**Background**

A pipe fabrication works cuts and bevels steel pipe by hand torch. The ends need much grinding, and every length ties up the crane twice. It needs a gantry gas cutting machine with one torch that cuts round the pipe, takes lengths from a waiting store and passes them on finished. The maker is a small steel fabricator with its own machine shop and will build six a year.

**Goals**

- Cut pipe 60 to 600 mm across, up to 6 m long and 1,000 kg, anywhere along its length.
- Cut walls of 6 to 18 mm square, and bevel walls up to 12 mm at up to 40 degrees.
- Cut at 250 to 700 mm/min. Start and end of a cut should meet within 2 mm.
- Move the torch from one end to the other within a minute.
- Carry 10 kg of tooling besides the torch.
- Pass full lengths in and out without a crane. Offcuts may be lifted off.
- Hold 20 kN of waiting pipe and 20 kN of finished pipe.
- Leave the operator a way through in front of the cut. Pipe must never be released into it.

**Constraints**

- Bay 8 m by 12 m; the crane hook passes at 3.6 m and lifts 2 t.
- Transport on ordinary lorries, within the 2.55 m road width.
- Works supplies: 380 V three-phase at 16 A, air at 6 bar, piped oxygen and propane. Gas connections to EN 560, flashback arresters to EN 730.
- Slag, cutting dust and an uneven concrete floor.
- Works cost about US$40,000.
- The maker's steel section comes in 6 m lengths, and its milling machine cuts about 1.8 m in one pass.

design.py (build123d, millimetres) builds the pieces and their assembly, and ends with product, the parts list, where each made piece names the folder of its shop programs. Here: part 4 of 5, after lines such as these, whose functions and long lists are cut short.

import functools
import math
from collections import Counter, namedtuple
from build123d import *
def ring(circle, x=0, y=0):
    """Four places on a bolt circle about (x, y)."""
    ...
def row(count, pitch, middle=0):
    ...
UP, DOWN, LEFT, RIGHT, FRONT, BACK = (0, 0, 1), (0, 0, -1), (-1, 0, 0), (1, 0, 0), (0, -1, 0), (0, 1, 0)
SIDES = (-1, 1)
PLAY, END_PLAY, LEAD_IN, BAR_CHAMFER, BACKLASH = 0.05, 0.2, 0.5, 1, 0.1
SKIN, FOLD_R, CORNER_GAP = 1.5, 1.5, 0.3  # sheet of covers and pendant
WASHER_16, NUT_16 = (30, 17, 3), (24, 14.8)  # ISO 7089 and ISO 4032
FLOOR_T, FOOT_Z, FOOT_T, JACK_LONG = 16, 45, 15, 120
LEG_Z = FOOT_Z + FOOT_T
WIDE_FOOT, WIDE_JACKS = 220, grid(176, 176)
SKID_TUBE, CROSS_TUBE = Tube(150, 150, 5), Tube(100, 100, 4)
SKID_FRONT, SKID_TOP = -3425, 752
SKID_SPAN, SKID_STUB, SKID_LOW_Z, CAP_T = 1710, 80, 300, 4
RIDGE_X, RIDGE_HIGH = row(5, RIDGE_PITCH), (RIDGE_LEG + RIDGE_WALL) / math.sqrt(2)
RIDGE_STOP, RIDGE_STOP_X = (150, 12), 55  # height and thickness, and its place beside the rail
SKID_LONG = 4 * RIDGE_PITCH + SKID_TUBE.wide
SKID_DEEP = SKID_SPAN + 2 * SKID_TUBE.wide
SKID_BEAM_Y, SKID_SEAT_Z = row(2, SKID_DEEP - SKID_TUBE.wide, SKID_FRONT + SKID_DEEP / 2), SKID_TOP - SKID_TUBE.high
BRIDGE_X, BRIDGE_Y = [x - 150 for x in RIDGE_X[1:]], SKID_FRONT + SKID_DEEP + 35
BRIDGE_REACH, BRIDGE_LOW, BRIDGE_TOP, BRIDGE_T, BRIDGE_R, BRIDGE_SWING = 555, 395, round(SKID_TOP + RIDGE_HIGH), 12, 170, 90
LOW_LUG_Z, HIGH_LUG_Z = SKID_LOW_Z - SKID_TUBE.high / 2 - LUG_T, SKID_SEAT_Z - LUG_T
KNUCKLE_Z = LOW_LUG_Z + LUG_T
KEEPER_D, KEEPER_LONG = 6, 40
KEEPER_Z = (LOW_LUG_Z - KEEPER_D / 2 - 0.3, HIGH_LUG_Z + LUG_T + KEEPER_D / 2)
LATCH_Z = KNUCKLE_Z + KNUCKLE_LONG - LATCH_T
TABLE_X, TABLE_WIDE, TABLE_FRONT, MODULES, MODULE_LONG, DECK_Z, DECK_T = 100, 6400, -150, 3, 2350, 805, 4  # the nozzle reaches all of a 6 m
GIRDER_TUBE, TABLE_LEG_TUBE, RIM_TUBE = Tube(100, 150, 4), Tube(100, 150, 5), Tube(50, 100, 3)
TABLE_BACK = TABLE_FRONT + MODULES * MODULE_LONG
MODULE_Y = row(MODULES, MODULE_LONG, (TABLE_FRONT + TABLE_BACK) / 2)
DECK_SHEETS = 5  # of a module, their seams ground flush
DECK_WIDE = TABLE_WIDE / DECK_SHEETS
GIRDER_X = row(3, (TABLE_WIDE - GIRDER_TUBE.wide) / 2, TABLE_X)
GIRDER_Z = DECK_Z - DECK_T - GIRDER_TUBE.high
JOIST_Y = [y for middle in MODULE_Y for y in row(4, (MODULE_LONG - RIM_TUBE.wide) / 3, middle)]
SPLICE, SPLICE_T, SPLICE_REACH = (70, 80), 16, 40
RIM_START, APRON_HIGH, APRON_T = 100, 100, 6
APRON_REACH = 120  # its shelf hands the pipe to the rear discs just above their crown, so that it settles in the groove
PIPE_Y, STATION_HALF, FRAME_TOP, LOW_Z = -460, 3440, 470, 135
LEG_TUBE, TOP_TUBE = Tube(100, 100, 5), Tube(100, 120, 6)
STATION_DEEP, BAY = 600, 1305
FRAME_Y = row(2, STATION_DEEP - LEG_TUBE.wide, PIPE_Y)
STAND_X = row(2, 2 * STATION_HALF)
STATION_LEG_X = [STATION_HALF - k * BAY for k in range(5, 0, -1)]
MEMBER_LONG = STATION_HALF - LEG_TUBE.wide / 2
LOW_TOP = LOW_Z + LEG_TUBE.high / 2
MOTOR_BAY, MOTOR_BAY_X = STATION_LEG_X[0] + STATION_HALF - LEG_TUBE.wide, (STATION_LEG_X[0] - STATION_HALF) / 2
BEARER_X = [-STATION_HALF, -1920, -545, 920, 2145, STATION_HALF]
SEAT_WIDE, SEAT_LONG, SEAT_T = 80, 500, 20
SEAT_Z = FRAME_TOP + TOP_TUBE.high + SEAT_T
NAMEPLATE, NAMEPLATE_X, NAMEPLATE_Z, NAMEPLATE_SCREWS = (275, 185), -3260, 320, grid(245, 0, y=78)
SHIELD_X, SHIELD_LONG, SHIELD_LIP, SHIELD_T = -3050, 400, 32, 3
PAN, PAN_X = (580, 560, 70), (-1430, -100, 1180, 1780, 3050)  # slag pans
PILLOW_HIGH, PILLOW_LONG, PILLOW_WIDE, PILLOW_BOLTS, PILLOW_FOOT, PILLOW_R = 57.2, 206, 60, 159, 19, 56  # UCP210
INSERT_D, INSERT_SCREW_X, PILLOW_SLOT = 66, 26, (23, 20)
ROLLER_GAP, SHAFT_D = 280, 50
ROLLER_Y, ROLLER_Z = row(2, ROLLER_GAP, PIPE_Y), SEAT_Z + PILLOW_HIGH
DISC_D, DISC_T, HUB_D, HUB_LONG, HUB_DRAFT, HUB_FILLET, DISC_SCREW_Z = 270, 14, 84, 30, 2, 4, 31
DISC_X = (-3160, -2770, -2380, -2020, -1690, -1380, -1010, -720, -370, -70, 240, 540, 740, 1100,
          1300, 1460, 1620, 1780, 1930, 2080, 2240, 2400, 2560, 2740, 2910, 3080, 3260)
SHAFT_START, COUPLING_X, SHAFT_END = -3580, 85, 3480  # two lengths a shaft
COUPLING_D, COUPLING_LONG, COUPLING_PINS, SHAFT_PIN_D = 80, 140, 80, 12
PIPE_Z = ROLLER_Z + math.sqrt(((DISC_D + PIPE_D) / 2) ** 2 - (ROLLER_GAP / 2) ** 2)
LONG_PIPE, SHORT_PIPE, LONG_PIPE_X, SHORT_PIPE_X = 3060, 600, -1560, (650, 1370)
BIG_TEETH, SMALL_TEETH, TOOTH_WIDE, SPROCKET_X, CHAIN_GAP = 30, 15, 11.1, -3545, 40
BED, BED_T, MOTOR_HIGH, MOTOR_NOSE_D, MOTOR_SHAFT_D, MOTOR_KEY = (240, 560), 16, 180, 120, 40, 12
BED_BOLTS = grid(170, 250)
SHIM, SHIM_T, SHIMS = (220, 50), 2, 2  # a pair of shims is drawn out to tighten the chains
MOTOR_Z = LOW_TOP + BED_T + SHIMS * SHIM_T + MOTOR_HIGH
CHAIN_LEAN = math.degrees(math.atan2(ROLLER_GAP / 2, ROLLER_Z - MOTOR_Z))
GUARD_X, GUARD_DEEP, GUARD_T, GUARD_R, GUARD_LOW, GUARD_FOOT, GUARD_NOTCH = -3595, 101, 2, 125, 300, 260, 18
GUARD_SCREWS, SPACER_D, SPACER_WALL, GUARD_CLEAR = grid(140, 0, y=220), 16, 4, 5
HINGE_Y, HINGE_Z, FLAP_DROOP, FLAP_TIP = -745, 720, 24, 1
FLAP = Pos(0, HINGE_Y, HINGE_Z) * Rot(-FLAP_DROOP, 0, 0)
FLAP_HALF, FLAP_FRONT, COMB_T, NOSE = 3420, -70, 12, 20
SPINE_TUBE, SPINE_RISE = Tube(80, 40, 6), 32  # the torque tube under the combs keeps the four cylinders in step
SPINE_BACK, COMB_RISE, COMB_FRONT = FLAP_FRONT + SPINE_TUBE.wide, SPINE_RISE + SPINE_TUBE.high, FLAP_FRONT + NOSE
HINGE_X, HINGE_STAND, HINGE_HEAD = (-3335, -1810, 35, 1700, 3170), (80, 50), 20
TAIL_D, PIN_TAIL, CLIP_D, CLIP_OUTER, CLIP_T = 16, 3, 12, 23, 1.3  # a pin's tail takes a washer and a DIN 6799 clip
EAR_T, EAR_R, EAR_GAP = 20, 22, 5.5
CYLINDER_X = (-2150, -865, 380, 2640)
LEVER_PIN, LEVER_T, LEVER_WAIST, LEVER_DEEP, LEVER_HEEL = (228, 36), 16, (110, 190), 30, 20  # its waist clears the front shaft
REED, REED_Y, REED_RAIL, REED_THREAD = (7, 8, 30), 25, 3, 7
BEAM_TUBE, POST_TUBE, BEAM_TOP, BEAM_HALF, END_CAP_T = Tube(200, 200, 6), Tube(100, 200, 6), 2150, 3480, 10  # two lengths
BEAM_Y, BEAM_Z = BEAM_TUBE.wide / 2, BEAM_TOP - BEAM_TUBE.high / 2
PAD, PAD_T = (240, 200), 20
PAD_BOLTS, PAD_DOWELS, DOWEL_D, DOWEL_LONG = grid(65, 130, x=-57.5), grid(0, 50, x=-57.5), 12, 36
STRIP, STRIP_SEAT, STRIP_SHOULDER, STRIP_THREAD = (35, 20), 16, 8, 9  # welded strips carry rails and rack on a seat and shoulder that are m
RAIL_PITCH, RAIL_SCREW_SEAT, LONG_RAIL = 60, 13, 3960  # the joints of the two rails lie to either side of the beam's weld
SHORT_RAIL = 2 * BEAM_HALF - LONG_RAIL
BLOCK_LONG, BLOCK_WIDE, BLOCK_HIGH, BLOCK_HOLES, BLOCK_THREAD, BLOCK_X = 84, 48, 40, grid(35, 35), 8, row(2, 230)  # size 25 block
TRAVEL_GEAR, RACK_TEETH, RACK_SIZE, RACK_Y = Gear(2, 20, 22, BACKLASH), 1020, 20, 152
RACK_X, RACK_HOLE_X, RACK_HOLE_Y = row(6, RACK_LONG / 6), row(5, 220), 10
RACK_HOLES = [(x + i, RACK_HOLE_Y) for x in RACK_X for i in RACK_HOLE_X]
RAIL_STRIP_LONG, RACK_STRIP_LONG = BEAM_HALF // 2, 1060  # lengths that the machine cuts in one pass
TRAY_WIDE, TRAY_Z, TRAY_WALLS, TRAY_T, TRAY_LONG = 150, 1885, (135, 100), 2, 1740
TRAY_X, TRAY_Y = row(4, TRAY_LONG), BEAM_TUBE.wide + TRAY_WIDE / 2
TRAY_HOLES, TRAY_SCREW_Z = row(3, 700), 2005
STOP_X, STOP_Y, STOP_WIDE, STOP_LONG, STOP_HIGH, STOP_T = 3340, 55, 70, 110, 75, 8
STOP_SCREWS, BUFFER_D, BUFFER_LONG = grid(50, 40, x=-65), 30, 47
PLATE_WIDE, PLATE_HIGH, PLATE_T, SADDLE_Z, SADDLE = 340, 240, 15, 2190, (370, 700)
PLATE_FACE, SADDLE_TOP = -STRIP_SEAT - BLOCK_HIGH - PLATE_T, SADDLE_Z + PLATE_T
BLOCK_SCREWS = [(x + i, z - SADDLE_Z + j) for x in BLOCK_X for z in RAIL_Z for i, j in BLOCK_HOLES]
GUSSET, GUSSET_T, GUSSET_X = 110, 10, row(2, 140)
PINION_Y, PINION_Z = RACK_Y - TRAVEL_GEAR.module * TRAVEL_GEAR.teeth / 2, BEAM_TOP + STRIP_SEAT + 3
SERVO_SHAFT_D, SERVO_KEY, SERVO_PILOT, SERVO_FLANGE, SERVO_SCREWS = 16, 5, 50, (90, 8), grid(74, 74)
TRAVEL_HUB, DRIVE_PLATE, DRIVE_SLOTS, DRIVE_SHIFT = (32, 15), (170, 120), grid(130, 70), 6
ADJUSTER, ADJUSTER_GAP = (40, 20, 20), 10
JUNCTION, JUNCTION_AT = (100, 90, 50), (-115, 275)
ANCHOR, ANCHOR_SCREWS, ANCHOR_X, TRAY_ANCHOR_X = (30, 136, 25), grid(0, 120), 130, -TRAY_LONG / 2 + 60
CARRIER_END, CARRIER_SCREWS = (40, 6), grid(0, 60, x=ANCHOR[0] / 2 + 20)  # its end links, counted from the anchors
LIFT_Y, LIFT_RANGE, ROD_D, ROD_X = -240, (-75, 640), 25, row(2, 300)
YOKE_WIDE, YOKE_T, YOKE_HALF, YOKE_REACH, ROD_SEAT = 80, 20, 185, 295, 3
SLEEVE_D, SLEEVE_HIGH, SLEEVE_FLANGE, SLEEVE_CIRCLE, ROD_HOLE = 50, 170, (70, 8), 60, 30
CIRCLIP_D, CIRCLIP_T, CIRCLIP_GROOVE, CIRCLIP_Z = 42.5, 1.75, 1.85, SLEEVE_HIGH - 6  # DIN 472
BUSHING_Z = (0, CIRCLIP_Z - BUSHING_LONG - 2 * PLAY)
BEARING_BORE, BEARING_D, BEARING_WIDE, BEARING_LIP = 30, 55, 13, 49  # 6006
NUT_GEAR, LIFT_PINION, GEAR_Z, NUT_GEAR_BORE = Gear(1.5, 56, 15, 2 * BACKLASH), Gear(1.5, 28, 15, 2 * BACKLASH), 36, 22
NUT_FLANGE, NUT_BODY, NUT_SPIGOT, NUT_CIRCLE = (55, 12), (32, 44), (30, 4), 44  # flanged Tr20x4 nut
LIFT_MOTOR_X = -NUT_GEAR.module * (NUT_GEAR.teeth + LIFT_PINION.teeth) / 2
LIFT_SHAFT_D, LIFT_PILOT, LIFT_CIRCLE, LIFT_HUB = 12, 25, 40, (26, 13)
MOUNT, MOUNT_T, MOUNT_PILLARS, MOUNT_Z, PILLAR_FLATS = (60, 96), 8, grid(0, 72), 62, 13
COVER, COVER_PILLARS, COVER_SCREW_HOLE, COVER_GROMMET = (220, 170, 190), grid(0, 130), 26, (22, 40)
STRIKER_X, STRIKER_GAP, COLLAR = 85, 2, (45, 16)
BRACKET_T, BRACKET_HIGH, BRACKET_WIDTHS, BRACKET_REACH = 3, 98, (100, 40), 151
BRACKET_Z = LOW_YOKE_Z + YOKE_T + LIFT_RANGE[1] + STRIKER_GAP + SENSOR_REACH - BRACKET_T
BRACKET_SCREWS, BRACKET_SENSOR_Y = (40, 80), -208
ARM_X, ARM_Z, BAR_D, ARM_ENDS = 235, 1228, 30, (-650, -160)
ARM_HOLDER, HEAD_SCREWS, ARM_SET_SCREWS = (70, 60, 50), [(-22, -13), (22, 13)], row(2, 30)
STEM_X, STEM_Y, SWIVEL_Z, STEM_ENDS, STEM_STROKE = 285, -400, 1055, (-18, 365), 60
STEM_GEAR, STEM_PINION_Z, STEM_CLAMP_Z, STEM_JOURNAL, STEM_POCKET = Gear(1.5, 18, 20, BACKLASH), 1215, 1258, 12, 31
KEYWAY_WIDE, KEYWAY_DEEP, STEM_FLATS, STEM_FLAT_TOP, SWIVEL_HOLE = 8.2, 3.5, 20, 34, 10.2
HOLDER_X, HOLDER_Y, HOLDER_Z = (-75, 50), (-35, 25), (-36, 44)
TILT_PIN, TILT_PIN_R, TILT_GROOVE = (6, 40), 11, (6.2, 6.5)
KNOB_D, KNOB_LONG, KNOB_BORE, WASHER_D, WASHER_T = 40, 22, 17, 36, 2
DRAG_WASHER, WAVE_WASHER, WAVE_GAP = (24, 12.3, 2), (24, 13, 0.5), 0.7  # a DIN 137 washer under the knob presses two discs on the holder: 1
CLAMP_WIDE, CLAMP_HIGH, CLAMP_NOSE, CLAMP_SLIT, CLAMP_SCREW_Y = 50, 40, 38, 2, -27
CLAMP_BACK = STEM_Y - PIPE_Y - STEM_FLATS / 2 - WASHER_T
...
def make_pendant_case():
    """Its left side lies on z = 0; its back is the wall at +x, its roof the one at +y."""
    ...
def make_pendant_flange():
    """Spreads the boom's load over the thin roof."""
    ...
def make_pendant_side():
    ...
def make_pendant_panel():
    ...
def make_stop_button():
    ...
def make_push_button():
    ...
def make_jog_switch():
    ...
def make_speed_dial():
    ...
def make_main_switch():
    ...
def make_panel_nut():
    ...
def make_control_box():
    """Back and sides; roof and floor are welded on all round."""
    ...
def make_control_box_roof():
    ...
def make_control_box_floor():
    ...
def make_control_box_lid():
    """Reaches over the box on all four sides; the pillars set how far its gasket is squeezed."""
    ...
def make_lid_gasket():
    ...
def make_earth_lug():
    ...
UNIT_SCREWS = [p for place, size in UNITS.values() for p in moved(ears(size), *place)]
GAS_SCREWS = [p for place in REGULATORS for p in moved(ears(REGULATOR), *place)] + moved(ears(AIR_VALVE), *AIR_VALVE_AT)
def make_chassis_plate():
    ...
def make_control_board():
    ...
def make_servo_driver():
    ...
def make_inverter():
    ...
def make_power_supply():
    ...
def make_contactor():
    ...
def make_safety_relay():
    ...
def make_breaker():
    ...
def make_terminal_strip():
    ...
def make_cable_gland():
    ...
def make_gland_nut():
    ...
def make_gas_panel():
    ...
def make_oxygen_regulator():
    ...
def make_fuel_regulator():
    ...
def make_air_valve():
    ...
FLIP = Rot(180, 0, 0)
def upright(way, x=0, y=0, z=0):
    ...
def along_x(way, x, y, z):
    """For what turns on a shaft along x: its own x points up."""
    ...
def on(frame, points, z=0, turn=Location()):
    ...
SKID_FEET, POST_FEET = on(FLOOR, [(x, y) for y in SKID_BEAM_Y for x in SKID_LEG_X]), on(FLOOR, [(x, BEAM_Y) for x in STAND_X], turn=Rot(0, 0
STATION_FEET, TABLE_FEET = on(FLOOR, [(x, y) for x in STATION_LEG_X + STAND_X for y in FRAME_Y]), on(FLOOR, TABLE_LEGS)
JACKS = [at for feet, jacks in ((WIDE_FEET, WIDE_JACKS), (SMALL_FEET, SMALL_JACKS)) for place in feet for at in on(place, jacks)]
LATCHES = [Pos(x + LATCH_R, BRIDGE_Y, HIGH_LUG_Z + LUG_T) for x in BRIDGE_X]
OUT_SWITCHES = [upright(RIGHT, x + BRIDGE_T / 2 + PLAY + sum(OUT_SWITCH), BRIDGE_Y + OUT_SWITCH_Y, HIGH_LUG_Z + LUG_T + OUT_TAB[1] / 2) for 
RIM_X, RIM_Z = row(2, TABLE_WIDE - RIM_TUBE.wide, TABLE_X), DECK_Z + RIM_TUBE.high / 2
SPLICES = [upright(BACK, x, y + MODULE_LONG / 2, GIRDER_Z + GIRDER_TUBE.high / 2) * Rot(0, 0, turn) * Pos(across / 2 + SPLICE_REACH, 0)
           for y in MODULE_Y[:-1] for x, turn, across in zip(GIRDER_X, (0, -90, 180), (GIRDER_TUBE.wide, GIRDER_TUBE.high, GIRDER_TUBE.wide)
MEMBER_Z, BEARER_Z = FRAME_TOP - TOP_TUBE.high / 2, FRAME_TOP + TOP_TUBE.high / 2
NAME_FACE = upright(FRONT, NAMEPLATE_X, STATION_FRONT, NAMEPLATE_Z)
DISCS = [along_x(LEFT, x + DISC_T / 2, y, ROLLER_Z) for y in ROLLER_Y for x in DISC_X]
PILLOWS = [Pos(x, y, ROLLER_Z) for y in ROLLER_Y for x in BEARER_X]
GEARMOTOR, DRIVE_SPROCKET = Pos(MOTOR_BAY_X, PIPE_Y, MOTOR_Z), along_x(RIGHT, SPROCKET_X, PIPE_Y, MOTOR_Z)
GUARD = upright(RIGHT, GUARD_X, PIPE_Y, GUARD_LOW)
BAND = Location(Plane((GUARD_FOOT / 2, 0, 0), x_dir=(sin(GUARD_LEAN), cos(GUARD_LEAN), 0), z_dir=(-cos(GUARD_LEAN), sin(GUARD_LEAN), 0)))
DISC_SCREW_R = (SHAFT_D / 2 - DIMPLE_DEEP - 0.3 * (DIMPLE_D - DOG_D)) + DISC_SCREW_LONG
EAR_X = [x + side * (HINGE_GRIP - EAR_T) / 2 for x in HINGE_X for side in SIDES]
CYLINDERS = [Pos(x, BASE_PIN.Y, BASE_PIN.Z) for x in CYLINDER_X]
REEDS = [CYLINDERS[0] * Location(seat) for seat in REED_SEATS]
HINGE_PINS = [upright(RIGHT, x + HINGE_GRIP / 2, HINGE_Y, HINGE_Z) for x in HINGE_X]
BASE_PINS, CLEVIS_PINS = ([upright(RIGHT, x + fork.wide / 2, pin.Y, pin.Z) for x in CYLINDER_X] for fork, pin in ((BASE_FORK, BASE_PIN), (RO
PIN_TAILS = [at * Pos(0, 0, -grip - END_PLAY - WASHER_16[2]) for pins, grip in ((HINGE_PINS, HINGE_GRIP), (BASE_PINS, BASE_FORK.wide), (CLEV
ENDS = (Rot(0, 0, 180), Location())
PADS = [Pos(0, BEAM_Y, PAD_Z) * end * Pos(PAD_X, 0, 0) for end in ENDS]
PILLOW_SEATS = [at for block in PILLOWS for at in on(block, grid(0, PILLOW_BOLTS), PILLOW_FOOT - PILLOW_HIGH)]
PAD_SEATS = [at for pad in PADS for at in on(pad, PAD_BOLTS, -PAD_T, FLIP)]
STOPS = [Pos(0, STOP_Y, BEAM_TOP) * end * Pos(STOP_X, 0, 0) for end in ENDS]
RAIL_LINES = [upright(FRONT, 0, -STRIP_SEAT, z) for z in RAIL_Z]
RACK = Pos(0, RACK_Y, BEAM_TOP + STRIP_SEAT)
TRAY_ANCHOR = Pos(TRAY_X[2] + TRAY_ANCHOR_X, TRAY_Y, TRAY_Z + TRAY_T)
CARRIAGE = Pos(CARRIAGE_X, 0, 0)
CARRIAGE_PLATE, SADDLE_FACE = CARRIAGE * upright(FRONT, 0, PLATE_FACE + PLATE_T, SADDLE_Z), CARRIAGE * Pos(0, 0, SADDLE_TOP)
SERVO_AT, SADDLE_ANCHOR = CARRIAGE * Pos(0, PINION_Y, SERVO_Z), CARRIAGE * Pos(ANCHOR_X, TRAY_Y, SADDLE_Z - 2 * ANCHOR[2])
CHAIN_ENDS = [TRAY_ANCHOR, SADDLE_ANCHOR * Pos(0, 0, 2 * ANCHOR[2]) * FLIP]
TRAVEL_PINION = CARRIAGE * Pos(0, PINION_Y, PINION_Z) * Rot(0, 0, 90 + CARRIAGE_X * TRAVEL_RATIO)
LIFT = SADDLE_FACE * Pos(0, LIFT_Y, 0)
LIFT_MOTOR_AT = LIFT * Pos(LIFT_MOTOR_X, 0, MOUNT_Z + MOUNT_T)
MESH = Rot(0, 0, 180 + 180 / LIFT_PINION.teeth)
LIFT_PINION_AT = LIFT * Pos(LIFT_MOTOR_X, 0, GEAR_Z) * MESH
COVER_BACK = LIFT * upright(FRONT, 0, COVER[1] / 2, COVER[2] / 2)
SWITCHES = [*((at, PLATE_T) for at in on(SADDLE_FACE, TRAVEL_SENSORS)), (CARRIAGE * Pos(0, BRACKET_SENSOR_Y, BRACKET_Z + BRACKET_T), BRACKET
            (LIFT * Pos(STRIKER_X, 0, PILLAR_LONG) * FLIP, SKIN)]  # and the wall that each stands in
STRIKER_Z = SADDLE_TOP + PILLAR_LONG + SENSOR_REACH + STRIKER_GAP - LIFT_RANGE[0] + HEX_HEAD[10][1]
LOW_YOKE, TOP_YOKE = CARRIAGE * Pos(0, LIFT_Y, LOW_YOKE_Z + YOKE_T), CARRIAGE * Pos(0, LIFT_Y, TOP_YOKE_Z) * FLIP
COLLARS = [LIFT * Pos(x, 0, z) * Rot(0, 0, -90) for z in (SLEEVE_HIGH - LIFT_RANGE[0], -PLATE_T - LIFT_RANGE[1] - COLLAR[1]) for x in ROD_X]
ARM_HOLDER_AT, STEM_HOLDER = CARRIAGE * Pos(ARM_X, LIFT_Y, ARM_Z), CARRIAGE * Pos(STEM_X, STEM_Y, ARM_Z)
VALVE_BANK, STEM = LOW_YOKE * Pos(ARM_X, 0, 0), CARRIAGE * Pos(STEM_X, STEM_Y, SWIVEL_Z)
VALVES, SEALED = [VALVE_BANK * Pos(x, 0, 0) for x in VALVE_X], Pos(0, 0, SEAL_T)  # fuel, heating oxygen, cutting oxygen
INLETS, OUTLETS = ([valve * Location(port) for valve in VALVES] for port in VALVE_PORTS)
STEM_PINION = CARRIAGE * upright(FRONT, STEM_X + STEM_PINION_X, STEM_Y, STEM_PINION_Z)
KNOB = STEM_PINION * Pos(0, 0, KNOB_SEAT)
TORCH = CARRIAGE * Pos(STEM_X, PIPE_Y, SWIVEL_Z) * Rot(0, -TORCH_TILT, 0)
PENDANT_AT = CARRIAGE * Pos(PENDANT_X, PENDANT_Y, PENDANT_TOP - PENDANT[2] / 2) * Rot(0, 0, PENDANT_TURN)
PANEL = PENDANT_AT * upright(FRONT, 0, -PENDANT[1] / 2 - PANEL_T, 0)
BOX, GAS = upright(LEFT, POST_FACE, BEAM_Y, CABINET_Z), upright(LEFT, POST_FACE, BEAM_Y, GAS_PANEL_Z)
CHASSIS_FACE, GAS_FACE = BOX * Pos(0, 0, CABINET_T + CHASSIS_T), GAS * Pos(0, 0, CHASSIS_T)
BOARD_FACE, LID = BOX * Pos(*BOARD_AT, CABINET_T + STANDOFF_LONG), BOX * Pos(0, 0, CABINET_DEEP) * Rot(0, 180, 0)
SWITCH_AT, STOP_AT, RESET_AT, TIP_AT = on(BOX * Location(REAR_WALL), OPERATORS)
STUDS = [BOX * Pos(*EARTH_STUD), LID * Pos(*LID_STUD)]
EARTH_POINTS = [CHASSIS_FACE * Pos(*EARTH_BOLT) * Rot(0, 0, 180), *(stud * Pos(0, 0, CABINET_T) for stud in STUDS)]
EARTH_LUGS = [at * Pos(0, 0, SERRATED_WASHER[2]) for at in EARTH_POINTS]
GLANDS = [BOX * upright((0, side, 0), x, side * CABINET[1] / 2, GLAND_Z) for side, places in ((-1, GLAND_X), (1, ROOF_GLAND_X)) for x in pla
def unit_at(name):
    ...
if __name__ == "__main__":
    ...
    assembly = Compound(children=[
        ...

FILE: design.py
        *[at * Pos(0, 0, z) * make_levelling_nut() for z in (FOOT_Z - NUT_16[1], LEG_Z) for at in JACKS],  # Levelling nut

        *[Pos(0, y, SKID_TOP - SKID_TUBE.high / 2) * make_skid_beam() for y in SKID_BEAM_Y],  # Skid beam
        *[upright((side, 0, 0), side * SKID_LONG / 2, y, SKID_TOP - SKID_TUBE.high / 2) * make_skid_cap() for side in SIDES for y in SKID_BEAM_Y],  # Skid cap
        *[Pos(x, SKID_FRONT + SKID_DEEP / 2, SKID_TOP - CROSS_TUBE.high / 2) * make_skid_crosspiece() for x in RIDGE_X],  # Skid crosspiece
        *[Pos(x, SKID_FRONT + SKID_DEEP + SKID_STUB / 2, SKID_TOP - CROSS_TUBE.high / 2) * make_skid_stub() for x in RIDGE_X],  # Skid stub
        *[Pos(x, SKID_FRONT, SKID_TOP + RIDGE_HIGH) * Rot(0, 135, 0) * make_ridge_rail() for x in RIDGE_X],  # Ridge rail
        *[upright(RIGHT, x + RIDGE_STOP_X - RIDGE_STOP[1] / 2, SKID_FRONT, SKID_TOP) * make_ridge_stop() for x in RIDGE_X],  # Ridge stop
        *[at * Pos(0, 0, LEG_Z) * make_skid_leg() for at in SKID_FEET],  # Skid leg
        *[Pos(x, SKID_BEAM_Y[1], SKID_LOW_Z) * make_skid_stretcher() for x in RIDGE_X[1::2]],  # Skid stretcher
        *[Pos(x, BRIDGE_Y, LOW_LUG_Z) * make_bridge_lug() for x in BRIDGE_X],  # Bridge lug
        *[Pos(x, BRIDGE_Y, HIGH_LUG_Z) * make_latch_lug() for x in BRIDGE_X],  # Latch lug
        *[upright(FRONT, x, BRIDGE_Y + BRIDGE_T / 2, BRIDGE_LOW) * make_bridge_arm() for x in BRIDGE_X],  # Bridge arm
        *[Pos(x, BRIDGE_Y, KNUCKLE_Z) * make_bridge_knuckle() for x in BRIDGE_X],  # Bridge knuckle
        *[Pos(x, BRIDGE_Y, LATCH_Z) * make_latch_plate() for x in BRIDGE_X],  # Latch plate
        *[Pos(x, BRIDGE_Y, sum(KEEPER_Z) / 2) * make_bridge_pivot() for x in BRIDGE_X],  # Bridge pivot
        *[upright(RIGHT, x - KEEPER_LONG / 2, BRIDGE_Y, z) * make_keeper_pin() for z in KEEPER_Z for x in BRIDGE_X],  # Keeper pin
        *[at * make_arm_latch() for at in LATCHES],  # Arm latch
        *[at * make_arm_latch_pin() for at in LATCHES],  # Arm latch pin
        *[at * make_switch_tab() for at in OUT_SWITCHES],  # Switch tab
        *[at * make_arm_switch() for at in OUT_SWITCHES],  # Arm switch

        *[Pos(x, y, GIRDER_Z + GIRDER_TUBE.high / 2) * make_table_girder() for y in MODULE_Y for x in GIRDER_X],  # Table girder
        *[Pos(x, y, DECK_Z - DECK_T - RIM_TUBE.high / 2) * make_table_joist() for y in JOIST_Y for x in row(2, GIRDER_X[1] - GIRDER_X[0], TABLE_X)],  # Table joist
        *[at * Pos(0, 0, LEG_Z) * make_table_leg() for at in TABLE_FEET],  # Table leg
        *[Pos(x, y, DECK_Z - DECK_T) * make_deck_sheet() for y in MODULE_Y for x in row(DECK_SHEETS, DECK_WIDE, TABLE_X)],  # Deck sheet
        *[Pos(x, MODULE_Y[0] + RIM_START / 2, RIM_Z) * make_front_side_rim() for x in RIM_X],  # Front side rim
        *[Pos(x, y, RIM_Z) * make_side_rim() for y in MODULE_Y[1:] for x in RIM_X],  # Side rim
        *[Pos(x, JOIST_Y[-1], RIM_Z) * make_back_rim() for x in row(2, TABLE_WIDE / 2 - RIM_TUBE.wide, TABLE_X)],  # Back rim
        *[upright(way, x, y, RIM_Z) * make_rim_cap() for way, y in ((FRONT, TABLE_FRONT + RIM_START), (BACK, TABLE_BACK)) for x in RIM_X],  # Rim cap
        *[upright(BACK, x, TABLE_BACK, GIRDER_Z + GIRDER_TUBE.high / 2) * make_girder_cap() for x in GIRDER_X],  # Girder cap
        *[Pos(x, TABLE_FRONT - APRON_REACH, DECK_Z) * Rot(0, 180, 0) * make_table_apron() for x in row(2, TABLE_WIDE / 2, TABLE_X)],  # Table apron
        *[at * Pos(0, 0, z) * make_splice_lug() for at in SPLICES for z in (-SPLICE_T, 0)],  # Splice lug
        *[at * Pos(0, 0, SPLICE_T) * make_splice_bolt() for at in SPLICES],  # Splice bolt
        *[at * Pos(0, 0, -SPLICE_T) * FLIP * make_splice_nut() for at in SPLICES],  # Splice nut

        Pos(-MEMBER_LONG / 2, FRAME_Y[0], MEMBER_Z) * make_nameplate_member(),  # Nameplate member-1
        *[Pos(side * MEMBER_LONG / 2, FRAME_Y[k], MEMBER_Z) * make_top_member() for side, k in ((1, 0), (1, 1), (-1, 1))],  # Top member
        *[Pos(x, y, LEG_Z) * make_station_leg() for x in STATION_LEG_X for y in FRAME_Y],  # Station leg
        *[Pos(x, y, LEG_Z) * make_station_stand() for x in STAND_X for y in FRAME_Y],  # Station stand
        *[Pos(x + BAY / 2, y, LOW_Z) * make_low_member() for y in FRAME_Y for x in STATION_LEG_X],  # Low member
        *[Pos(MOTOR_BAY_X, y, LOW_Z) * make_bed_member() for y in FRAME_Y],  # Bed member
        *[Pos(x, PIPE_Y, LOW_Z) * make_cross_tie() for x in (*STATION_LEG_X, *STAND_X, *CYLINDER_X)],  # Cross tie
        *[Pos(x, 0, z) * make_post_tie() for z in (LOW_Z, FRAME_TOP - LEG_TUBE.high / 2) for x in STAND_X],  # Post tie
        Pos(BEARER_X[0], PIPE_Y, BEARER_Z) * make_guard_bearer(),  # Guard bearer-1

        *[Pos(x, PIPE_Y, BEARER_Z) * make_bearer() for x in BEARER_X[1:]],  # Bearer
        *[upright((0, side, 0), x, PIPE_Y + side * (STATION_DEEP / 2 - CAP_T), BEARER_Z) * make_bearer_cap() for side in SIDES for x in BEARER_X],  # Bearer cap
        *[Pos(x, PIPE_Y, SEAT_Z - SEAT_T) * make_pillow_seat() for x in BEARER_X],  # Pillow seat
        Pos(MOTOR_BAY_X, PIPE_Y, LOW_TOP) * make_motor_bed(),  # Motor bed-1
        *[Pos(x, HINGE_Y, HINGE_Z) * make_hinge_stand() for x in HINGE_X],  # Hinge stand
        *[at * make_cylinder_eye() for at in CYLINDERS],  # Cylinder eye
        Pos(STAND_X[0], BEAM_Y, LEG_Z) * make_left_post(),  # Left post-1
        Pos(STAND_X[1], BEAM_Y, LEG_Z) * make_right_post(),  # Right post-1
        *[pad * Pos(0, 0, -PAD_T) * make_post_cap() for pad in PADS],  # Post cap
        NAME_FACE * make_nameplate(),  # Nameplate-1
        *[at * make_nameplate_screw() for at in on(NAME_FACE, NAMEPLATE_SCREWS, PANEL_T)],  # Nameplate screw
        Pos(SHIELD_X, PIPE_Y, FRAME_TOP + SHIELD_T) * FLIP * make_motor_shield(),  # Motor shield-1
        *[Pos(x, PIPE_Y, LOW_TOP) * make_slag_pan() for x in PAN_X],  # Slag pan

        *[Pos(COUPLING_X, y, ROLLER_Z) * make_drive_shaft() for y in ROLLER_Y],  # Drive shaft
        *[Pos(COUPLING_X, y, ROLLER_Z) * make_tail_shaft() for y in ROLLER_Y],  # Tail shaft
        *[along_x(RIGHT, COUPLING_X, y, ROLLER_Z) * make_shaft_coupling() for y in ROLLER_Y],  # Shaft coupling
        *[Pos(x, y, ROLLER_Z - COUPLING_D / 2) * make_shaft_pin() for y in ROLLER_Y for x in (SPROCKET_X, *row(2, COUPLING_PINS, COUPLING_X))],  # Shaft pin
        *[at * make_roller_disc() for at in DISCS],  # Roller disc
        *[at * upright(RIGHT, DISC_SCREW_R, 0, DISC_SCREW_Z) * make_disc_screw() for at in DISCS],  # Disc screw
        *[at * make_pillow_block() for at in PILLOWS],  # Pillow block
        *[at * make_pillow_bearing() for at in PILLOWS],  # Pillow bearing
        *[at * Pos(INSERT_SCREW_X, 0, SHAFT_D / 2 + 10) * make_collar_screw() for at in PILLOWS],  # Collar screw
        *[at * make_bolt_washer() for at in PILLOW_SEATS + PAD_SEATS],  # Bolt washer
        *[at * Pos(0, 0, WASHER_16[2]) * make_pillow_bolt() for at in PILLOW_SEATS],  # Pillow bolt
        *[along_x(way, SPROCKET_X, y, ROLLER_Z) * make_roller_sprocket() for way, y in zip((LEFT, RIGHT), ROLLER_Y)],  # Roller sprocket
        *[Pos(MOTOR_BAY_X, PIPE_Y, LOW_TOP + BED_T + k * SHIM_T) * end * Pos(0, BED_BOLTS[-1][1]) * make_motor_shim() for k in range(SHIMS) for end in ENDS],  # Motor shim
        GEARMOTOR * make_roller_gearmotor(),  # Roller gearmotor-1
        DRIVE_SPROCKET * make_roller_gearmotor_shaft(),  # Roller gearmotor shaft-1
        *[at * make_gearmotor_bolt() for at in on(GEARMOTOR, BED_BOLTS, PILLOW_FOOT - MOTOR_HIGH)],  # Gearmotor bolt
        DRIVE_SPROCKET * make_drive_sprocket(),  # Drive sprocket-1
        DRIVE_SPROCKET * upright(RIGHT, MOTOR_SHAFT_D / 2 + 13) * make_sprocket_screw(),  # Sprocket screw-1
        *[upright(RIGHT, SPROCKET_X + side * CHAIN_GAP / 2, PIPE_Y, MOTOR_Z) * Rot(0, 0, -side * CHAIN_LEAN) * make_roller_chain() for side in SIDES],  # Roller chain
        GUARD * make_guard_face(),  # Guard face-1
        GUARD * Pos(0, 0, GUARD_T + GUARD_DEEP) * make_guard_back(),  # Guard back-1
        GUARD * Pos(0, 0, GUARD_T + GUARD_DEEP / 2) * Rot(-90, 0, 0) * make_guard_floor(),  # Guard floor-1
        *[GUARD * Pos(0, 0, GUARD_T + GUARD_DEEP / 2) * Rot(0, turn, 0) * BAND * make_guard_band() for turn in (0, 180)],  # Guard band
        *[at * make_guard_spacer() for at in on(GUARD, GUARD_SCREWS, GUARD_T)],  # Guard spacer
        *[at * make_guard_screw() for at in on(GUARD, GUARD_SCREWS, 0, FLIP)],  # Guard screw
        Pos(LONG_PIPE_X, PIPE_Y, PIPE_Z) * make_long_pipe(),  # Long pipe-1
        *[Pos(x, PIPE_Y, PIPE_Z) * make_short_pipe() for x in SHORT_PIPE_X],  # Short pipe

        FLAP * Pos(0, 0, COMB_RISE) * make_left_comb(),  # Left comb-1
        FLAP * Pos(0, 0, COMB_RISE) * make_right_comb(),  # Right comb-1
        *[FLAP * Pos(side * FLAP_HALF / 2, FLAP_FRONT + NOSE / 2, COMB_RISE + COMB_T / 2) * make_flap_nose() for side in SIDES],  # Flap nose
        *[FLAP * Pos(side * FLAP_HALF / 2, FLAP_FRONT + SPINE_TUBE.wide / 2, SPINE_RISE + SPINE_TUBE.high / 2) * make_flap_spine() for side in SIDES],  # Flap spine
        *[FLAP * upright(RIGHT, x - EAR_T / 2) * make_flap_ear() for x in EAR_X],  # Flap ear
        *[FLAP * upright(RIGHT, x - LEVER_T / 2) * make_flap_lever() for x in CYLINDER_X],  # Flap lever
        *[upright((-side, 0, 0), x + side * HINGE_STAND[0] / 2, HINGE_Y, HINGE_Z) * make_hinge_bush() for side in SIDES for x in HINGE_X],  # Hinge bush
        *[upright((-side, 0, 0), HINGE_X[2] + side * (HINGE_STAND[0] / 2 + EAR_GAP), HINGE_Y, HINGE_Z) * make_thrust_washer() for side in SIDES],  # Thrust washer
        *[at * make_hinge_pin() for at in HINGE_PINS],  # Hinge pin
        *[at * make_air_cylinder() for at in CYLINDERS],  # Air cylinder
        *[at * make_air_cylinder_rod() for at in CYLINDERS],  # Air cylinder rod
        *[at * make_flap_switch() for at in REEDS],  # Flap switch
        *[at * Pos(0, 0, REED[0]) * make_switch_screw() for at in REEDS],  # Switch screw
        *[at * make_cylinder_pin() for at in BASE_PINS],  # Cylinder pin
        *[at * make_clevis_pin() for at in CLEVIS_PINS],  # Clevis pin
        *[at * make_pin_washer() for at in PIN_TAILS],  # Pin washer
        *[at * Pos(0, 0, -CLIP_T) * make_pin_clip() for at in PIN_TAILS],  # Pin clip

        Pos(0, BEAM_Y, BEAM_Z) * make_left_beam(),  # Left beam-1
        Pos(0, BEAM_Y, BEAM_Z) * make_right_beam(),  # Right beam-1
        *[upright((side, 0, 0), side * BEAM_HALF, BEAM_Y, BEAM_Z) * make_beam_cap() for side in SIDES],  # Beam cap
        *[pad * make_beam_pad() for pad in PADS],  # Beam pad
        *[at * Pos(0, 0, WASHER_16[2]) * make_beam_bolt() for at in PAD_SEATS],  # Beam bolt
        *[at * make_beam_dowel() for pad in PADS for at in on(pad, PAD_DOWELS, -DOWEL_LONG / 2)],  # Beam dowel
        *[line * Pos(x, 0, -STRIP_SEAT) * make_rail_strip() for x in row(4, RAIL_STRIP_LONG) for line in RAIL_LINES],  # Rail strip
        *[Pos(x, RACK_Y + RACK_HOLE_Y, BEAM_TOP) * Rot(0, 0, 180) * make_rack_strip() for x in RACK_X],  # Rack strip
        *[line * Pos(side * SHORT_RAIL / 2, 0) * make_guide_rail() for side, line in zip(SIDES, RAIL_LINES)],  # Guide rail
        *[line * Pos(-side * LONG_RAIL / 2, 0) * make_short_guide_rail() for side, line in zip(SIDES, RAIL_LINES)],  # Short guide rail
        *[line * Pos(x, 0, RAIL_SCREW_SEAT) * make_rail_screw() for line in RAIL_LINES for x in rail_holes(2 * BEAM_HALF)],  # Rail screw
        RACK * make_rack(),  # Rack-1
        *[at * make_rack_screw() for at in on(RACK, RACK_HOLES, RAIL_SCREW_SEAT)],  # Rack screw
        *[Pos(x, TRAY_Y, TRAY_Z) * make_cable_tray() for x in TRAY_X],  # Cable tray
        *[upright(BACK, x + i, BEAM_TUBE.wide + TRAY_T, TRAY_SCREW_Z) * make_tray_screw() for x in TRAY_X for i in TRAY_HOLES],  # Tray screw
        *[at * half * make_cable_anchor() for at in (TRAY_ANCHOR, SADDLE_ANCHOR) for half in (Location(), Pos(0, 0, 2 * ANCHOR[2]) * Rot(0, 180, 0))],  # Cable anchor
        *[at * make_anchor_screw() for at in on(TRAY_ANCHOR, ANCHOR_SCREWS, 2 * ANCHOR[2]) + on(SADDLE_ANCHOR, ANCHOR_SCREWS, 0, FLIP)],  # Anchor screw
        *[at * make_anchor_nut() for at in on(TRAY_ANCHOR, ANCHOR_SCREWS, -TRAY_T, FLIP)],  # Anchor nut
        *[at * make_cable_chain() for at in CHAIN_ENDS],  # Cable chain
        *[at * make_lower_chain_screw() for at in on(TRAY_ANCHOR, CARRIER_SCREWS, -TRAY_T, FLIP)],  # Lower chain screw
        *[at * make_upper_chain_screw() for at in on(SADDLE_FACE, moved(CARRIER_SCREWS, ANCHOR_X, TRAY_Y))],  # Upper chain screw
        *[stop * make_end_stop() for stop in STOPS],  # End stop
        *[at * make_stop_screw() for stop in STOPS for at in on(stop, STOP_SCREWS, STOP_T)],  # Stop screw
        *[stop * upright(LEFT, -STOP_T, 0, SADDLE_Z + PLATE_T / 2 - BEAM_TOP) * make_buffer() for stop in STOPS],  # Buffer

        *[CARRIAGE * line * Pos(x, 0) * make_guide_block() for x in BLOCK_X for line in RAIL_LINES],  # Guide block
        CARRIAGE_PLATE * make_carriage_plate(),  # Carriage plate-1
        *[at * make_block_screw() for at in on(CARRIAGE_PLATE, BLOCK_SCREWS, PLATE_T)],  # Block screw
        CARRIAGE * Pos(0, 0, SADDLE_Z) * make_saddle(),  # Saddle-1
        *[CARRIAGE * upright(LEFT, x + GUSSET_T / 2, PLATE_FACE, SADDLE_Z) * make_gusset() for x in GUSSET_X],  # Gusset
        CARRIAGE * Pos(GRAB_START) * make_grab_bar(),  # Grab bar-1
        SADDLE_FACE * Pos(0, PINION_Y - DRIVE_PLATE[1] / 2 - ADJUSTER_GAP - ADJUSTER[1] / 2) * make_mesh_adjuster(),  # Mesh adjuster-1
        SADDLE_FACE * upright(FRONT, 0, PINION_Y - DRIVE_PLATE[1] / 2 - 40, ADJUSTER[2] / 2) * make_adjuster_screw(),  # Adjuster screw-1
        SADDLE_FACE * Pos(0, PINION_Y) * make_drive_plate(),  # Drive plate-1
        *[at * make_drive_plate_screw() for at in on(SERVO_AT, DRIVE_SLOTS)],  # Drive plate screw
        SERVO_AT * make_travel_servo(),  # Travel servo-1
        TRAVEL_PINION * make_travel_servo_shaft(),  # Travel servo shaft-1
        *[at * make_servo_screw() for at in on(SERVO_AT, SERVO_SCREWS, SERVO_FLANGE[1])],  # Servo screw
        TRAVEL_PINION * make_travel_pinion(),  # Travel pinion-1
        TRAVEL_PINION * upright(RIGHT, SERVO_SHAFT_D / 2 + 10, 0, TRAVEL_GEAR.wide + TRAVEL_HUB[1] / 2) * make_pinion_screw(),  # Pinion screw-1
        SADDLE_FACE * Pos(*JUNCTION_AT) * make_junction_box(),  # Junction box-1
        *[at * make_junction_screw() for at in on(SADDLE_FACE * Pos(*JUNCTION_AT), ears(JUNCTION), UNIT_EAR_T)],  # Junction screw
        *[at * make_limit_switch() for at, wall in SWITCHES],  # Limit switch
        *[at * Pos(0, 0, -wall) * FLIP * make_sensor_nut() for at, wall in SWITCHES],  # Sensor nut

        *[LIFT * Pos(x, 0, 0) * make_guide_sleeve() for x in ROD_X],  # Guide sleeve
        *[LIFT * Pos(x, 0, z) * make_ball_bushing() for z in BUSHING_Z for x in ROD_X],  # Ball bushing
        *[LIFT * Pos(x, 0, CIRCLIP_Z) * make_bushing_circlip() for x in ROD_X],  # Bushing circlip
        *[at * make_sleeve_screw() for at in on(SADDLE_FACE, SLEEVE_SCREWS, SLEEVE_FLANGE[1])],  # Sleeve screw
        LIFT * make_nut_housing(),  # Nut housing-1
        *[LIFT * Pos(0, 0, z) * make_bearing_outer_ring() for z in (BEARING_WIDE, 0)],  # Bearing outer ring
        *[LIFT * Pos(0, 0, z) * make_bearing_inner_ring() for z in (BEARING_WIDE, 0)],  # Bearing inner ring
        LIFT * make_nut_gear(),  # Nut gear-1
        LIFT * make_lock_nut(),  # Lock nut-1
        LIFT * Pos(0, 0, GEAR_Z + NUT_GEAR.wide) * make_lead_nut(),  # Lead nut-1
        *[at * make_nut_screw() for at in on(LIFT, ring(NUT_CIRCLE), GEAR_Z + NUT_GEAR.wide + NUT_FLANGE[1])],  # Nut screw
        *[at * make_motor_pillar() for at in on(LIFT, moved(MOUNT_PILLARS, LIFT_MOTOR_X))],  # Motor pillar
        *[at * make_saddle_screw() for at in on(SADDLE_FACE, SADDLE_SCREWS, -PLATE_T, FLIP)],  # Saddle screw
        LIFT_MOTOR_AT * Pos(0, 0, -MOUNT_T) * make_motor_mount(),  # Motor mount-1
        *[at * make_mount_screw() for at in on(LIFT_MOTOR_AT, MOUNT_PILLARS)],  # Mount screw
        LIFT_MOTOR_AT * make_lift_motor(),  # Lift motor-1
        LIFT_MOTOR_AT * MESH * make_lift_motor_shaft(),  # Lift motor shaft-1
        *[at * make_lift_motor_screw() for at in on(LIFT_MOTOR_AT, ring(LIFT_CIRCLE), -MOUNT_T, FLIP)],  # Lift motor screw
        LIFT_PINION_AT * make_lift_pinion(),  # Lift pinion-1
        LIFT_PINION_AT * upright(RIGHT, LIFT_FLAT + 8, 0, -LIFT_HUB[1] / 2) * make_pinion_screw(),  # Pinion screw-2
        *[at * make_cover_pillar() for at in on(LIFT, COVER_PILLARS) + on(PANEL, PENDANT_PILLARS, -PANEL_T, FLIP) + on(BOX, CABINET_PILLARS, CABINET_T)],  # Cover pillar
        LIFT * upright(BACK, 0, -COVER[1] / 2, COVER[2] / 2) * make_lift_cover(),  # Lift cover-1
        COVER_BACK * make_lift_cover_back(),  # Lift cover back-1
        COVER_BACK * Pos(LIFT_MOTOR_X, COVER_GROMMET[1]) * make_grommet(),  # Grommet-1
        *[at * make_cover_screw() for at in on(LIFT, COVER_PILLARS, COVER[2])],  # Cover screw
        CARRIAGE * Pos(0, PLATE_FACE, BRACKET_Z) * make_limit_bracket(),  # Limit bracket-1
        *[CARRIAGE * upright(FRONT, 0, PLATE_FACE - BRACKET_T, BRACKET_Z + z) * make_bracket_screw() for z in BRACKET_SCREWS],  # Bracket screw
        *[LOW_YOKE * Pos(x, 0, -ROD_SEAT) * make_lift_rod() for x in ROD_X],  # Lift rod
        *[at * make_stop_collar() for at in COLLARS],  # Stop collar
        *[at * upright(RIGHT, ROD_D / 2 + 10, 0, COLLAR[1] / 2) * make_stop_collar_screw() for at in COLLARS],  # Stop collar screw
        LOW_YOKE * make_lead_screw(),  # Lead screw-1
        LOW_YOKE * make_low_yoke(),  # Low yoke-1
        TOP_YOKE * make_top_yoke(),  # Top yoke-1
        *[yoke * Pos(x, 0, -YOKE_T) * FLIP * make_yoke_screw() for yoke in (LOW_YOKE, TOP_YOKE) for x in (ROD_X[0], 0, ROD_X[1])],  # Yoke screw
        CARRIAGE * Pos(STRIKER_X, LIFT_Y, STRIKER_Z) * FLIP * make_striker(),  # Striker-1
        TOP_YOKE * Pos(STRIKER_X, 0, 0) * make_striker_nut(),  # Striker nut-1

        ARM_HOLDER_AT * make_arm_holder(),  # Arm holder-1
        *[at * make_head_screw() for at in on(VALVE_BANK, HEAD_SCREWS)],  # Head screw
        *[at * make_gas_valve() for at in VALVES],  # Gas valve
        *[at * make_gas_valve_plunger() for at in VALVES],  # Gas valve plunger
        *[at * make_valve_screw() for valve in VALVES for at in on(valve, VALVE_SCREWS, VALVE_FOOT[2])],  # Valve screw
        *[at * make_port_seal() for at in INLETS + OUTLETS],  # Port seal
        INLETS[0] * SEALED * make_fuel_nipple(),  # Fuel nipple-1
        OUTLETS[0] * SEALED * make_fuel_arrester(),  # Fuel arrester-1
        *[at * SEALED * make_hose_nipple() for at in INLETS[1:]],  # Hose nipple
        *[at * SEALED * make_flashback_arrester() for at in OUTLETS[1:]],  # Flashback arrester
        CARRIAGE * Pos(ARM_X, ARM_ENDS[1], ARM_Z) * make_torch_arm(),  # Torch arm-1
        *[ARM_HOLDER_AT * Pos(0, y, -BAR_D / 2 - 10) * FLIP * make_arm_screw() for y in ARM_SET_SCREWS],  # Arm screw
        *[STEM_HOLDER * upright(LEFT, HOLDER_X[0], sum(HOLDER_Y) / 2 + y) * make_arm_screw() for y in ARM_SET_SCREWS],  # Arm screw
        STEM_HOLDER * make_stem_holder(),  # Stem holder-1
        STEM * make_torch_stem(),  # Torch stem-1
        STEM_PINION * make_stem_pinion(),  # Stem pinion-1
        *[STEM_PINION * Pos(0, 0, z) * make_drag_washer() for z in (STEM_GEAR.wide / 2, -HOLDER_Y[0])],  # Drag washer
        KNOB * Pos(0, 0, -WAVE_GAP) * make_wave_washer(),  # Wave washer-1
        KNOB * make_stem_knob(),  # Stem knob-1
        KNOB * upright(RIGHT, (STEM_JOURNAL - PLAY) / 2 + 8, 0, 6) * make_knob_screw(),  # Knob screw-1
        STEM * upright(FRONT, 0, KEYWAY_DEEP - BAR_D / 2 - 30, STEM_CLAMP_Z - SWIVEL_Z) * make_stem_clamp_screw(),  # Stem clamp screw-1
        TORCH * upright(BACK, 0, CLAMP_BACK) * make_friction_washer(),  # Friction washer-1
        TORCH * upright(FRONT, 0, CLAMP_BACK + WASHER_T + TILT_GROOVE[1] - END_PLAY, TILT_PIN_R) * make_tilt_pin(),  # Tilt pin-1
        STEM * upright(BACK, 0, STEM_FLATS / 2) * make_swivel_lever(),  # Swivel lever-1
        TORCH * make_torch_clamp(),  # Torch clamp-1

        TORCH * upright(RIGHT, CLAMP_WIDE / 2, CLAMP_SCREW_Y) * make_clamp_screw(),  # Clamp screw-1
        TORCH * make_cutting_torch(),  # Cutting torch-1
        TORCH * Pos(0, 0, TORCH_NOSE) * make_cutting_nozzle(),  # Cutting nozzle-1

        SADDLE_FACE * Pos(*BOOM_PLATE_AT) * make_boom_plate(),  # Boom plate-1
        *[at * make_boom_screw() for at in on(SADDLE_FACE * Pos(*BOOM_PLATE_AT), BOOM_SCREWS, BOOM_PLATE_T)],  # Boom screw
        CARRIAGE * Pos(PENDANT_X, BOOM_START, BOOM_Z) * make_pendant_boom(),  # Pendant boom-1
        CARRIAGE * upright(BACK, PENDANT_X, BOOM_START, BOOM_Z) * make_boom_grommet(),  # Boom grommet-1
        CARRIAGE * Pos(PENDANT_X, PENDANT_Y, PENDANT_TOP - SKIN) * FLIP * make_boom_grommet(),  # Boom grommet-2
        PENDANT_AT * Pos(0, 0, PENDANT[2] / 2) * make_pendant_flange(),  # Pendant flange-1
        PENDANT_AT * upright(RIGHT, -PENDANT[0] / 2) * make_pendant_case(),  # Pendant case-1
        PENDANT_AT * upright(LEFT, PENDANT[0] / 2) * make_pendant_side(),  # Pendant side-1
        PANEL * Pos(0, 0, -PANEL_T) * make_pendant_panel(),  # Pendant panel-1
        *[at * make_pendant_screw() for at in on(PANEL, PENDANT_PILLARS, -PANEL_T - PENDANT[1], FLIP) + on(PANEL, PENDANT_PILLARS)],  # Pendant screw
        *[at * make_speed_dial() for at in on(PANEL, DIALS)],  # Speed dial
        *[at * make_jog_switch() for at in on(PANEL, SELECTORS)],  # Jog switch
        *[at * make_push_button() for at in on(PANEL, BUTTONS) + [RESET_AT, TIP_AT]],  # Push button
        *[at * make_stop_button() for at in on(PANEL, [PENDANT_STOP]) + [STOP_AT]],  # Stop button
        *[at * make_panel_nut() for at in on(PANEL, [*DIALS, *SELECTORS, *BUTTONS, PENDANT_STOP], -PANEL_T, FLIP)],  # Panel nut
        *[at * Pos(0, 0, -CABINET_T) * FLIP * make_panel_nut() for at in (SWITCH_AT, STOP_AT, RESET_AT, TIP_AT)],  # Panel nut

        BOX * make_control_box(),  # Control box-1
        BOX * upright(FRONT, 0, CABINET[1] / 2) * make_control_box_roof(),  # Control box roof-1
        BOX * upright(FRONT, 0, CABINET_T - CABINET[1] / 2) * make_control_box_floor(),  # Control box floor-1
        LID * make_control_box_lid(),  # Control box lid-1
        LID * Pos(0, 0, CABINET_T) * make_lid_gasket(),  # Lid gasket-1
        SWITCH_AT * make_main_switch(),  # Main switch-1
        *[at * make_earth_stud() for at in STUDS],  # Earth stud
        *[at * make_serrated_washer() for at in EARTH_POINTS],  # Serrated washer
        *[at * make_earth_lug() for at in EARTH_LUGS],  # Earth lug
        EARTH_LUGS[0] * Pos(0, 0, LUG_SHEET) * make_earth_screw(),  # Earth screw-1
        *[at * Pos(0, 0, LUG_SHEET) * make_earth_nut() for at in EARTH_LUGS[1:]],  # Earth nut
        *[at * make_cabinet_screw() for at in on(BOX, CABINET_PILLARS, 0, FLIP) + on(BOX, CABINET_PILLARS, CABINET_DEEP)],  # Cabinet screw
        BOX * Pos(0, 0, CABINET_T) * make_chassis_plate(),  # Chassis plate-1
        *[at * make_cabinet_bolt() for at in on(CHASSIS_FACE, CABINET_BOLTS) + on(GAS_FACE, GAS_PANEL_BOLTS)],  # Cabinet bolt
        unit_at("Servo driver") * make_servo_driver(),  # Servo driver-1
        unit_at("Inverter") * make_inverter(),  # Inverter-1
        unit_at("Power supply") * make_power_supply(),  # Power supply-1
        unit_at("Contactor") * make_contactor(),  # Contactor-1
        unit_at("Safety relay") * make_safety_relay(),  # Safety relay-1
        unit_at("Breaker") * make_breaker(),  # Breaker-1
        unit_at("Terminal strip") * make_terminal_strip(),  # Terminal strip-1
        *[at * make_unit_screw() for at in on(CHASSIS_FACE, UNIT_SCREWS, UNIT_EAR_T) + on(GAS_FACE, GAS_SCREWS, UNIT_EAR_T)],  # Unit screw
        *[at * make_board_standoff() for at in on(BOARD_FACE, BOARD_HOLES, -STANDOFF_LONG)],  # Board standoff
        BOARD_FACE * make_control_board(),  # Control board-1
        *[at * make_board_screw() for at in on(BOARD_FACE, BOARD_HOLES, BOARD_T)],  # Board screw
        *[at * make_cable_gland() for at in GLANDS],  # Cable gland
        *[at * Pos(0, 0, -CABINET_T) * FLIP * make_gland_nut() for at in GLANDS],  # Gland nut
        GAS * make_gas_panel(),  # Gas panel-1
        *[at * make_oxygen_regulator() for at in on(GAS_FACE, REGULATORS[:2])],  # Oxygen regulator
        GAS_FACE * Pos(*REGULATORS[2]) * make_fuel_regulator(),  # Fuel regulator-1
        GAS_FACE * Pos(*AIR_VALVE_AT) * make_air_valve(),  # Air valve-1
    ])

    # ======== Copies by name

    COUNT, COPY = Counter(), {}
    for child in assembly.children:
        COUNT[child.label] += 1
        COPY[f"{child.label}-{COUNT[child.label]}"] = child

    def copies(*names):
        """Every copy of a piece, or the one that is named."""
        return [copy for name in names for copy in ([name] if name in COPY else some(name, *range(1, COUNT[name] + 1)))]

    def some(name, *numbers):
        return [f"{name}-{k}" for k in numbers]

    def span(name, first, last):
        return some(name, *range(first, last + 1))

    @functools.cache
    def box(copy):
        return COPY[copy].bounding_box(optimal=False)

    def meet(a, b, least=-0.2):
        """Whether the boxes of two copies touch, and share more than an edge."""
        shared = sorted(min(p, q) - max(r, s) for p, q, r, s in zip(box(a).max, box(b).max, box(a).min, box(b).min))
        return shared[0] > -0.2 and shared[1] > least

    def joined(kind, pairs):
        return [[a, b, kind] for name, others in pairs.items() for a in copies(name) for b in copies(*others)
                if (a < b or COPY[a].label != COPY[b].label) and meet(a, b, 1)]

    def xyz(v):
        return [round(c, 4) + 0 for c in v]

    def at(frame, *p):
        return (frame * Pos(*p)).position

    def axis(frame, way=UP):
        return at(frame, *way) - frame.position

    def put(way, travel, *names):
        """Steps for these copies, those that touch one after the other. A number as the way: along the copy's own z."""
        steps = []
        for copy in copies(*names):
            source = xyz(axis(COPY[copy].location) * way if way in SIDES else way)
            step = next((s for s in steps if s["from"] == source and not any(meet(copy, other) for other in s["put"])), None)
            step["put"].append(copy) if step else steps.append({"put": [copy], "from": source, "travel": travel})
        return steps

    def screwed(travel, *names):
        return put(1, travel, *names)

    def first(name):
        return [{"put": [name]}]

    def together(way, travel, *names):
        """The parts of one bought unit."""
        return [{"put": list(names), "from": xyz(way), "travel": travel}]

    def group(name, steps, *path):
        return [{"group": name, "steps": steps}, {"put": ["@" + name], "path": [xyz(move) for move in path]}]

    # ======== Order of assembly

    FLAP_Z, DISCS_A_SHAFT = axis(FLAP), len(DISC_X)
    CYLINDER_NUMBERS, ARM_NUMBERS, HINGES = range(1, len(CYLINDER_X) + 1), range(1, len(BRIDGE_X) + 1), len(HINGE_X)

    def at_foot(place, *names):
        return [copy for copy in copies(*names) if math.dist(xyz(COPY[copy].position)[:2], xyz(place.position)[:2]) < 0.6 * WIDE_FOOT]

    def standing(name, steps, feet, *path):
        """A frame gets its feet, and a floor plate is hung under each before it is set down. The upper nuts inside the station come in under its low members."""
        under, nuts = lambda side: [[80 * side, -100 * side, 0], [0, 0, -100], [0, -600, 0]], []
        steps = steps + put(DOWN, 40, *(copy for place in feet for copy in at_foot(place, "Wide foot", "Small foot")))
        for place in feet:
            (plate,), studs = at_foot(place, "Wide floor plate", "Small floor plate"), at_foot(place, "Levelling screw")
            lower, upper = (at_foot(place, *span("Levelling nut", k + 1, k + len(JACKS))) for k in (0, len(JACKS)))
            steps += group(f"{plate} with studs", first(plate) + screwed(30, *studs) + screwed(100, *lower), (0, 0, -90))
            for nut, y in ((nut, COPY[nut].position.Y) for nut in upper):
                nuts.append({"put": [nut], "path": [[0, 0, 65], *under(1 if y > PIPE_Y else -1) * (FRAME_Y[0] < y < FRAME_Y[1])]})
        return group(name, steps + nuts, *path)

    skid = (first("Skid beam-1") + put(BACK, 50, "Skid crosspiece") + put(BACK, 50, "Skid beam-2") + put(BACK, 50, "Skid stub") + screwed(30, "Skid cap")
            + put(UP, 50, "Ridge rail", "Ridge stop") + put(DOWN, 50, "Skid leg") + put(FRONT, 200, "Skid stretcher") + put(DOWN, 30, "Bridge lug", "Latch lug")
            + put(UP, 30, "Switch tab"))
    bridge_arms = [step for k in ARM_NUMBERS
                   for step in group(f"bridge arm {k}", first(f"Bridge knuckle-{k}") + put(LEFT, 40, f"Bridge arm-{k}") + put(UP, 240, f"Latch plate-{k}"), (0, 120, 0))]
    bridge_arms += put(UP, 450, "Bridge pivot") + [{"put": span("Keeper pin", 1, len(BRIDGE_X)), "path": [[45, 0, 0], [0, 200, 0]]},
                                                   {"put": span("Keeper pin", len(BRIDGE_X) + 1, COUNT["Keeper pin"]), "path": [[45, 0, 0], [0, 0, 200]]}]
    bridge_arms += [step for k in ARM_NUMBERS for step in together(UP, 40, f"Arm latch-{k}", f"Arm latch pin-{k}")] + screwed(45, "Arm switch")

    def module(k):
        """One of the table's modules; it is rolled up to the one before it."""
        inside = lambda y: abs(y - MODULE_Y[k]) < MODULE_LONG / 2 + CAP_T
        own = lambda *names: [copy for copy in copies(*names) if inside(box(copy).center().Y)]
        apron = put(FRONT, 30, "Table apron") if k == 0 else []
        steps = (put(UP, 200, *own("Table girder", "Table joist")) + put(DOWN, 50, *own("Table leg")) + put(UP, 30, *own("Deck sheet")) + put(UP, 120, *own("Front side rim", "Side rim", "Back rim"))
                 + apron + screwed(30, *own("Rim cap", "Girder cap")) + put(DOWN, 130, *own("Splice lug")))
        return standing(f"table module {k + 1}", steps, [place for place in TABLE_FEET if inside(place.position.Y)], (0, 500, 0))

    table = [step for k in range(MODULES) for step in module(k)] + screwed(60, "Splice bolt") + screwed(25, "Splice nut")

    station = (first("Nameplate member-1") + put(UP, 150, "Top member") + put(DOWN, 50, "Station leg") + put(DOWN, 450, "Station stand")
               + put(DOWN, 150, "Low member", "Bed member") + put(DOWN, 150, "Cross tie") + put(BACK, 50, "Post tie") + put(BACK, 50, "Left post", "Right post")
               + put(UP, 30, "Post cap", "Guard bearer", "Bearer", "Hinge stand", "Cylinder eye", "Motor bed") + screwed(30, "Bearer cap") + put(UP, 30, "Pillow seat"))

    def roller(k):
        """Discs and bearings slide onto each length from its outer end, the innermost first."""
        steps = first(f"Shaft coupling-{k}")
        wheels = [(x, [f"Roller disc-{n}"]) for n, x in enumerate(DISC_X, (k - 1) * DISCS_A_SHAFT + 1)]
        blocks = [(x, [f"Pillow block-{n}", f"Pillow bearing-{n}"]) for n, x in enumerate(BEARER_X, (k - 1) * len(BEARER_X) + 1)]
        steps += put(LEFT, 100, f"Drive shaft-{k}") + put(RIGHT, 100, f"Tail shaft-{k}")
        for x, names in sorted(wheels + blocks, key=lambda item: abs(item[0] - COUPLING_X)):
            steps += together(*((LEFT, x - SHAFT_START + 60) if x < COUPLING_X else (RIGHT, SHAFT_END - x + 60)), *names)
        return group(f"roller {k}", steps + put(UP, 100, *span("Shaft pin", 3 * k - 1, 3 * k)), (0, 0, 400))

    roller_drive = (put(UP, 20, "Motor shim") + [{"put": copies("Roller gearmotor", "Roller gearmotor shaft"), "path": [[0, 0, 2], [-800, 0, 0]]}] + screwed(45, "Gearmotor bolt")
                    + put(UP, 60, "Motor shield")
                    + roller(2) + roller(1) + screwed(20, *span("Bolt washer", 1, len(PILLOW_SEATS))) + screwed(45, "Pillow bolt") + screwed(20, "Collar screw", "Disc screw")
                    + put(LEFT, 110, "Guard back") + put(LEFT, 80, "Drive sprocket", "Roller sprocket") + screwed(25, "Sprocket screw") + put(UP, 100, *some("Shaft pin", 1, 4))
                    + [{"put": [copy], "in_place": "opened"} for copy in copies("Roller chain")]
                    + group("chain guard", first("Guard face-1") + put(RIGHT, 110, "Guard band", "Guard floor", "Guard spacer"), (-130, 0, 0)) + screwed(130, "Guard screw")
                    + put(FRONT, 20, "Nameplate") + screwed(20, "Nameplate screw"))

    def retained(k):
        """A pin's washer and clip. Those under the flap come in between the station's members, and up beside the cylinder."""
        if k <= len(PIN_TAILS) - len(CYLINDER_X):
            return put(LEFT, 15, f"Pin washer-{k}") + put(FRONT, 25, f"Pin clip-{k}")
        way = [[0, 0, -360], [0, -500, 0]]
        return [{"put": [f"Pin washer-{k}"], "path": [[-38, 0, 0], *way]}, {"put": [f"Pin clip-{k}"], "path": [[0, -25, 0], [-35, 0, 0], *way]}]

    cylinders = ([step for k in CYLINDER_NUMBERS for step in together(UP, 600, f"Air cylinder-{k}", f"Air cylinder rod-{k}")]
                 + screwed(125, "Cylinder pin") + screwed(20, "Flap switch") + screwed(20, "Switch screw"))
    flap = (put(-1, 30, "Hinge bush")
            + group("flap", first("Flap spine-1") + put(RIGHT, 30, "Flap spine-2") + put(FLAP_Z, 30, "Left comb", "Right comb", "Flap nose") + put(-FLAP_Z, 80, "Flap ear", "Flap lever"), (0, 0, 250))
            + put(FRONT, 80, "Thrust washer") + screwed(145, "Hinge pin")
            + [{"put": copies("Clevis pin"), "path": [[50, 0, 0], [0, 0, -60], [0, 75, 0], [0, 0, -300], [0, 550, 0]]}]
            + [step for k in range(1, len(PIN_TAILS) + 1) for step in retained(k)] + put(FRONT, 650, "Slag pan"))
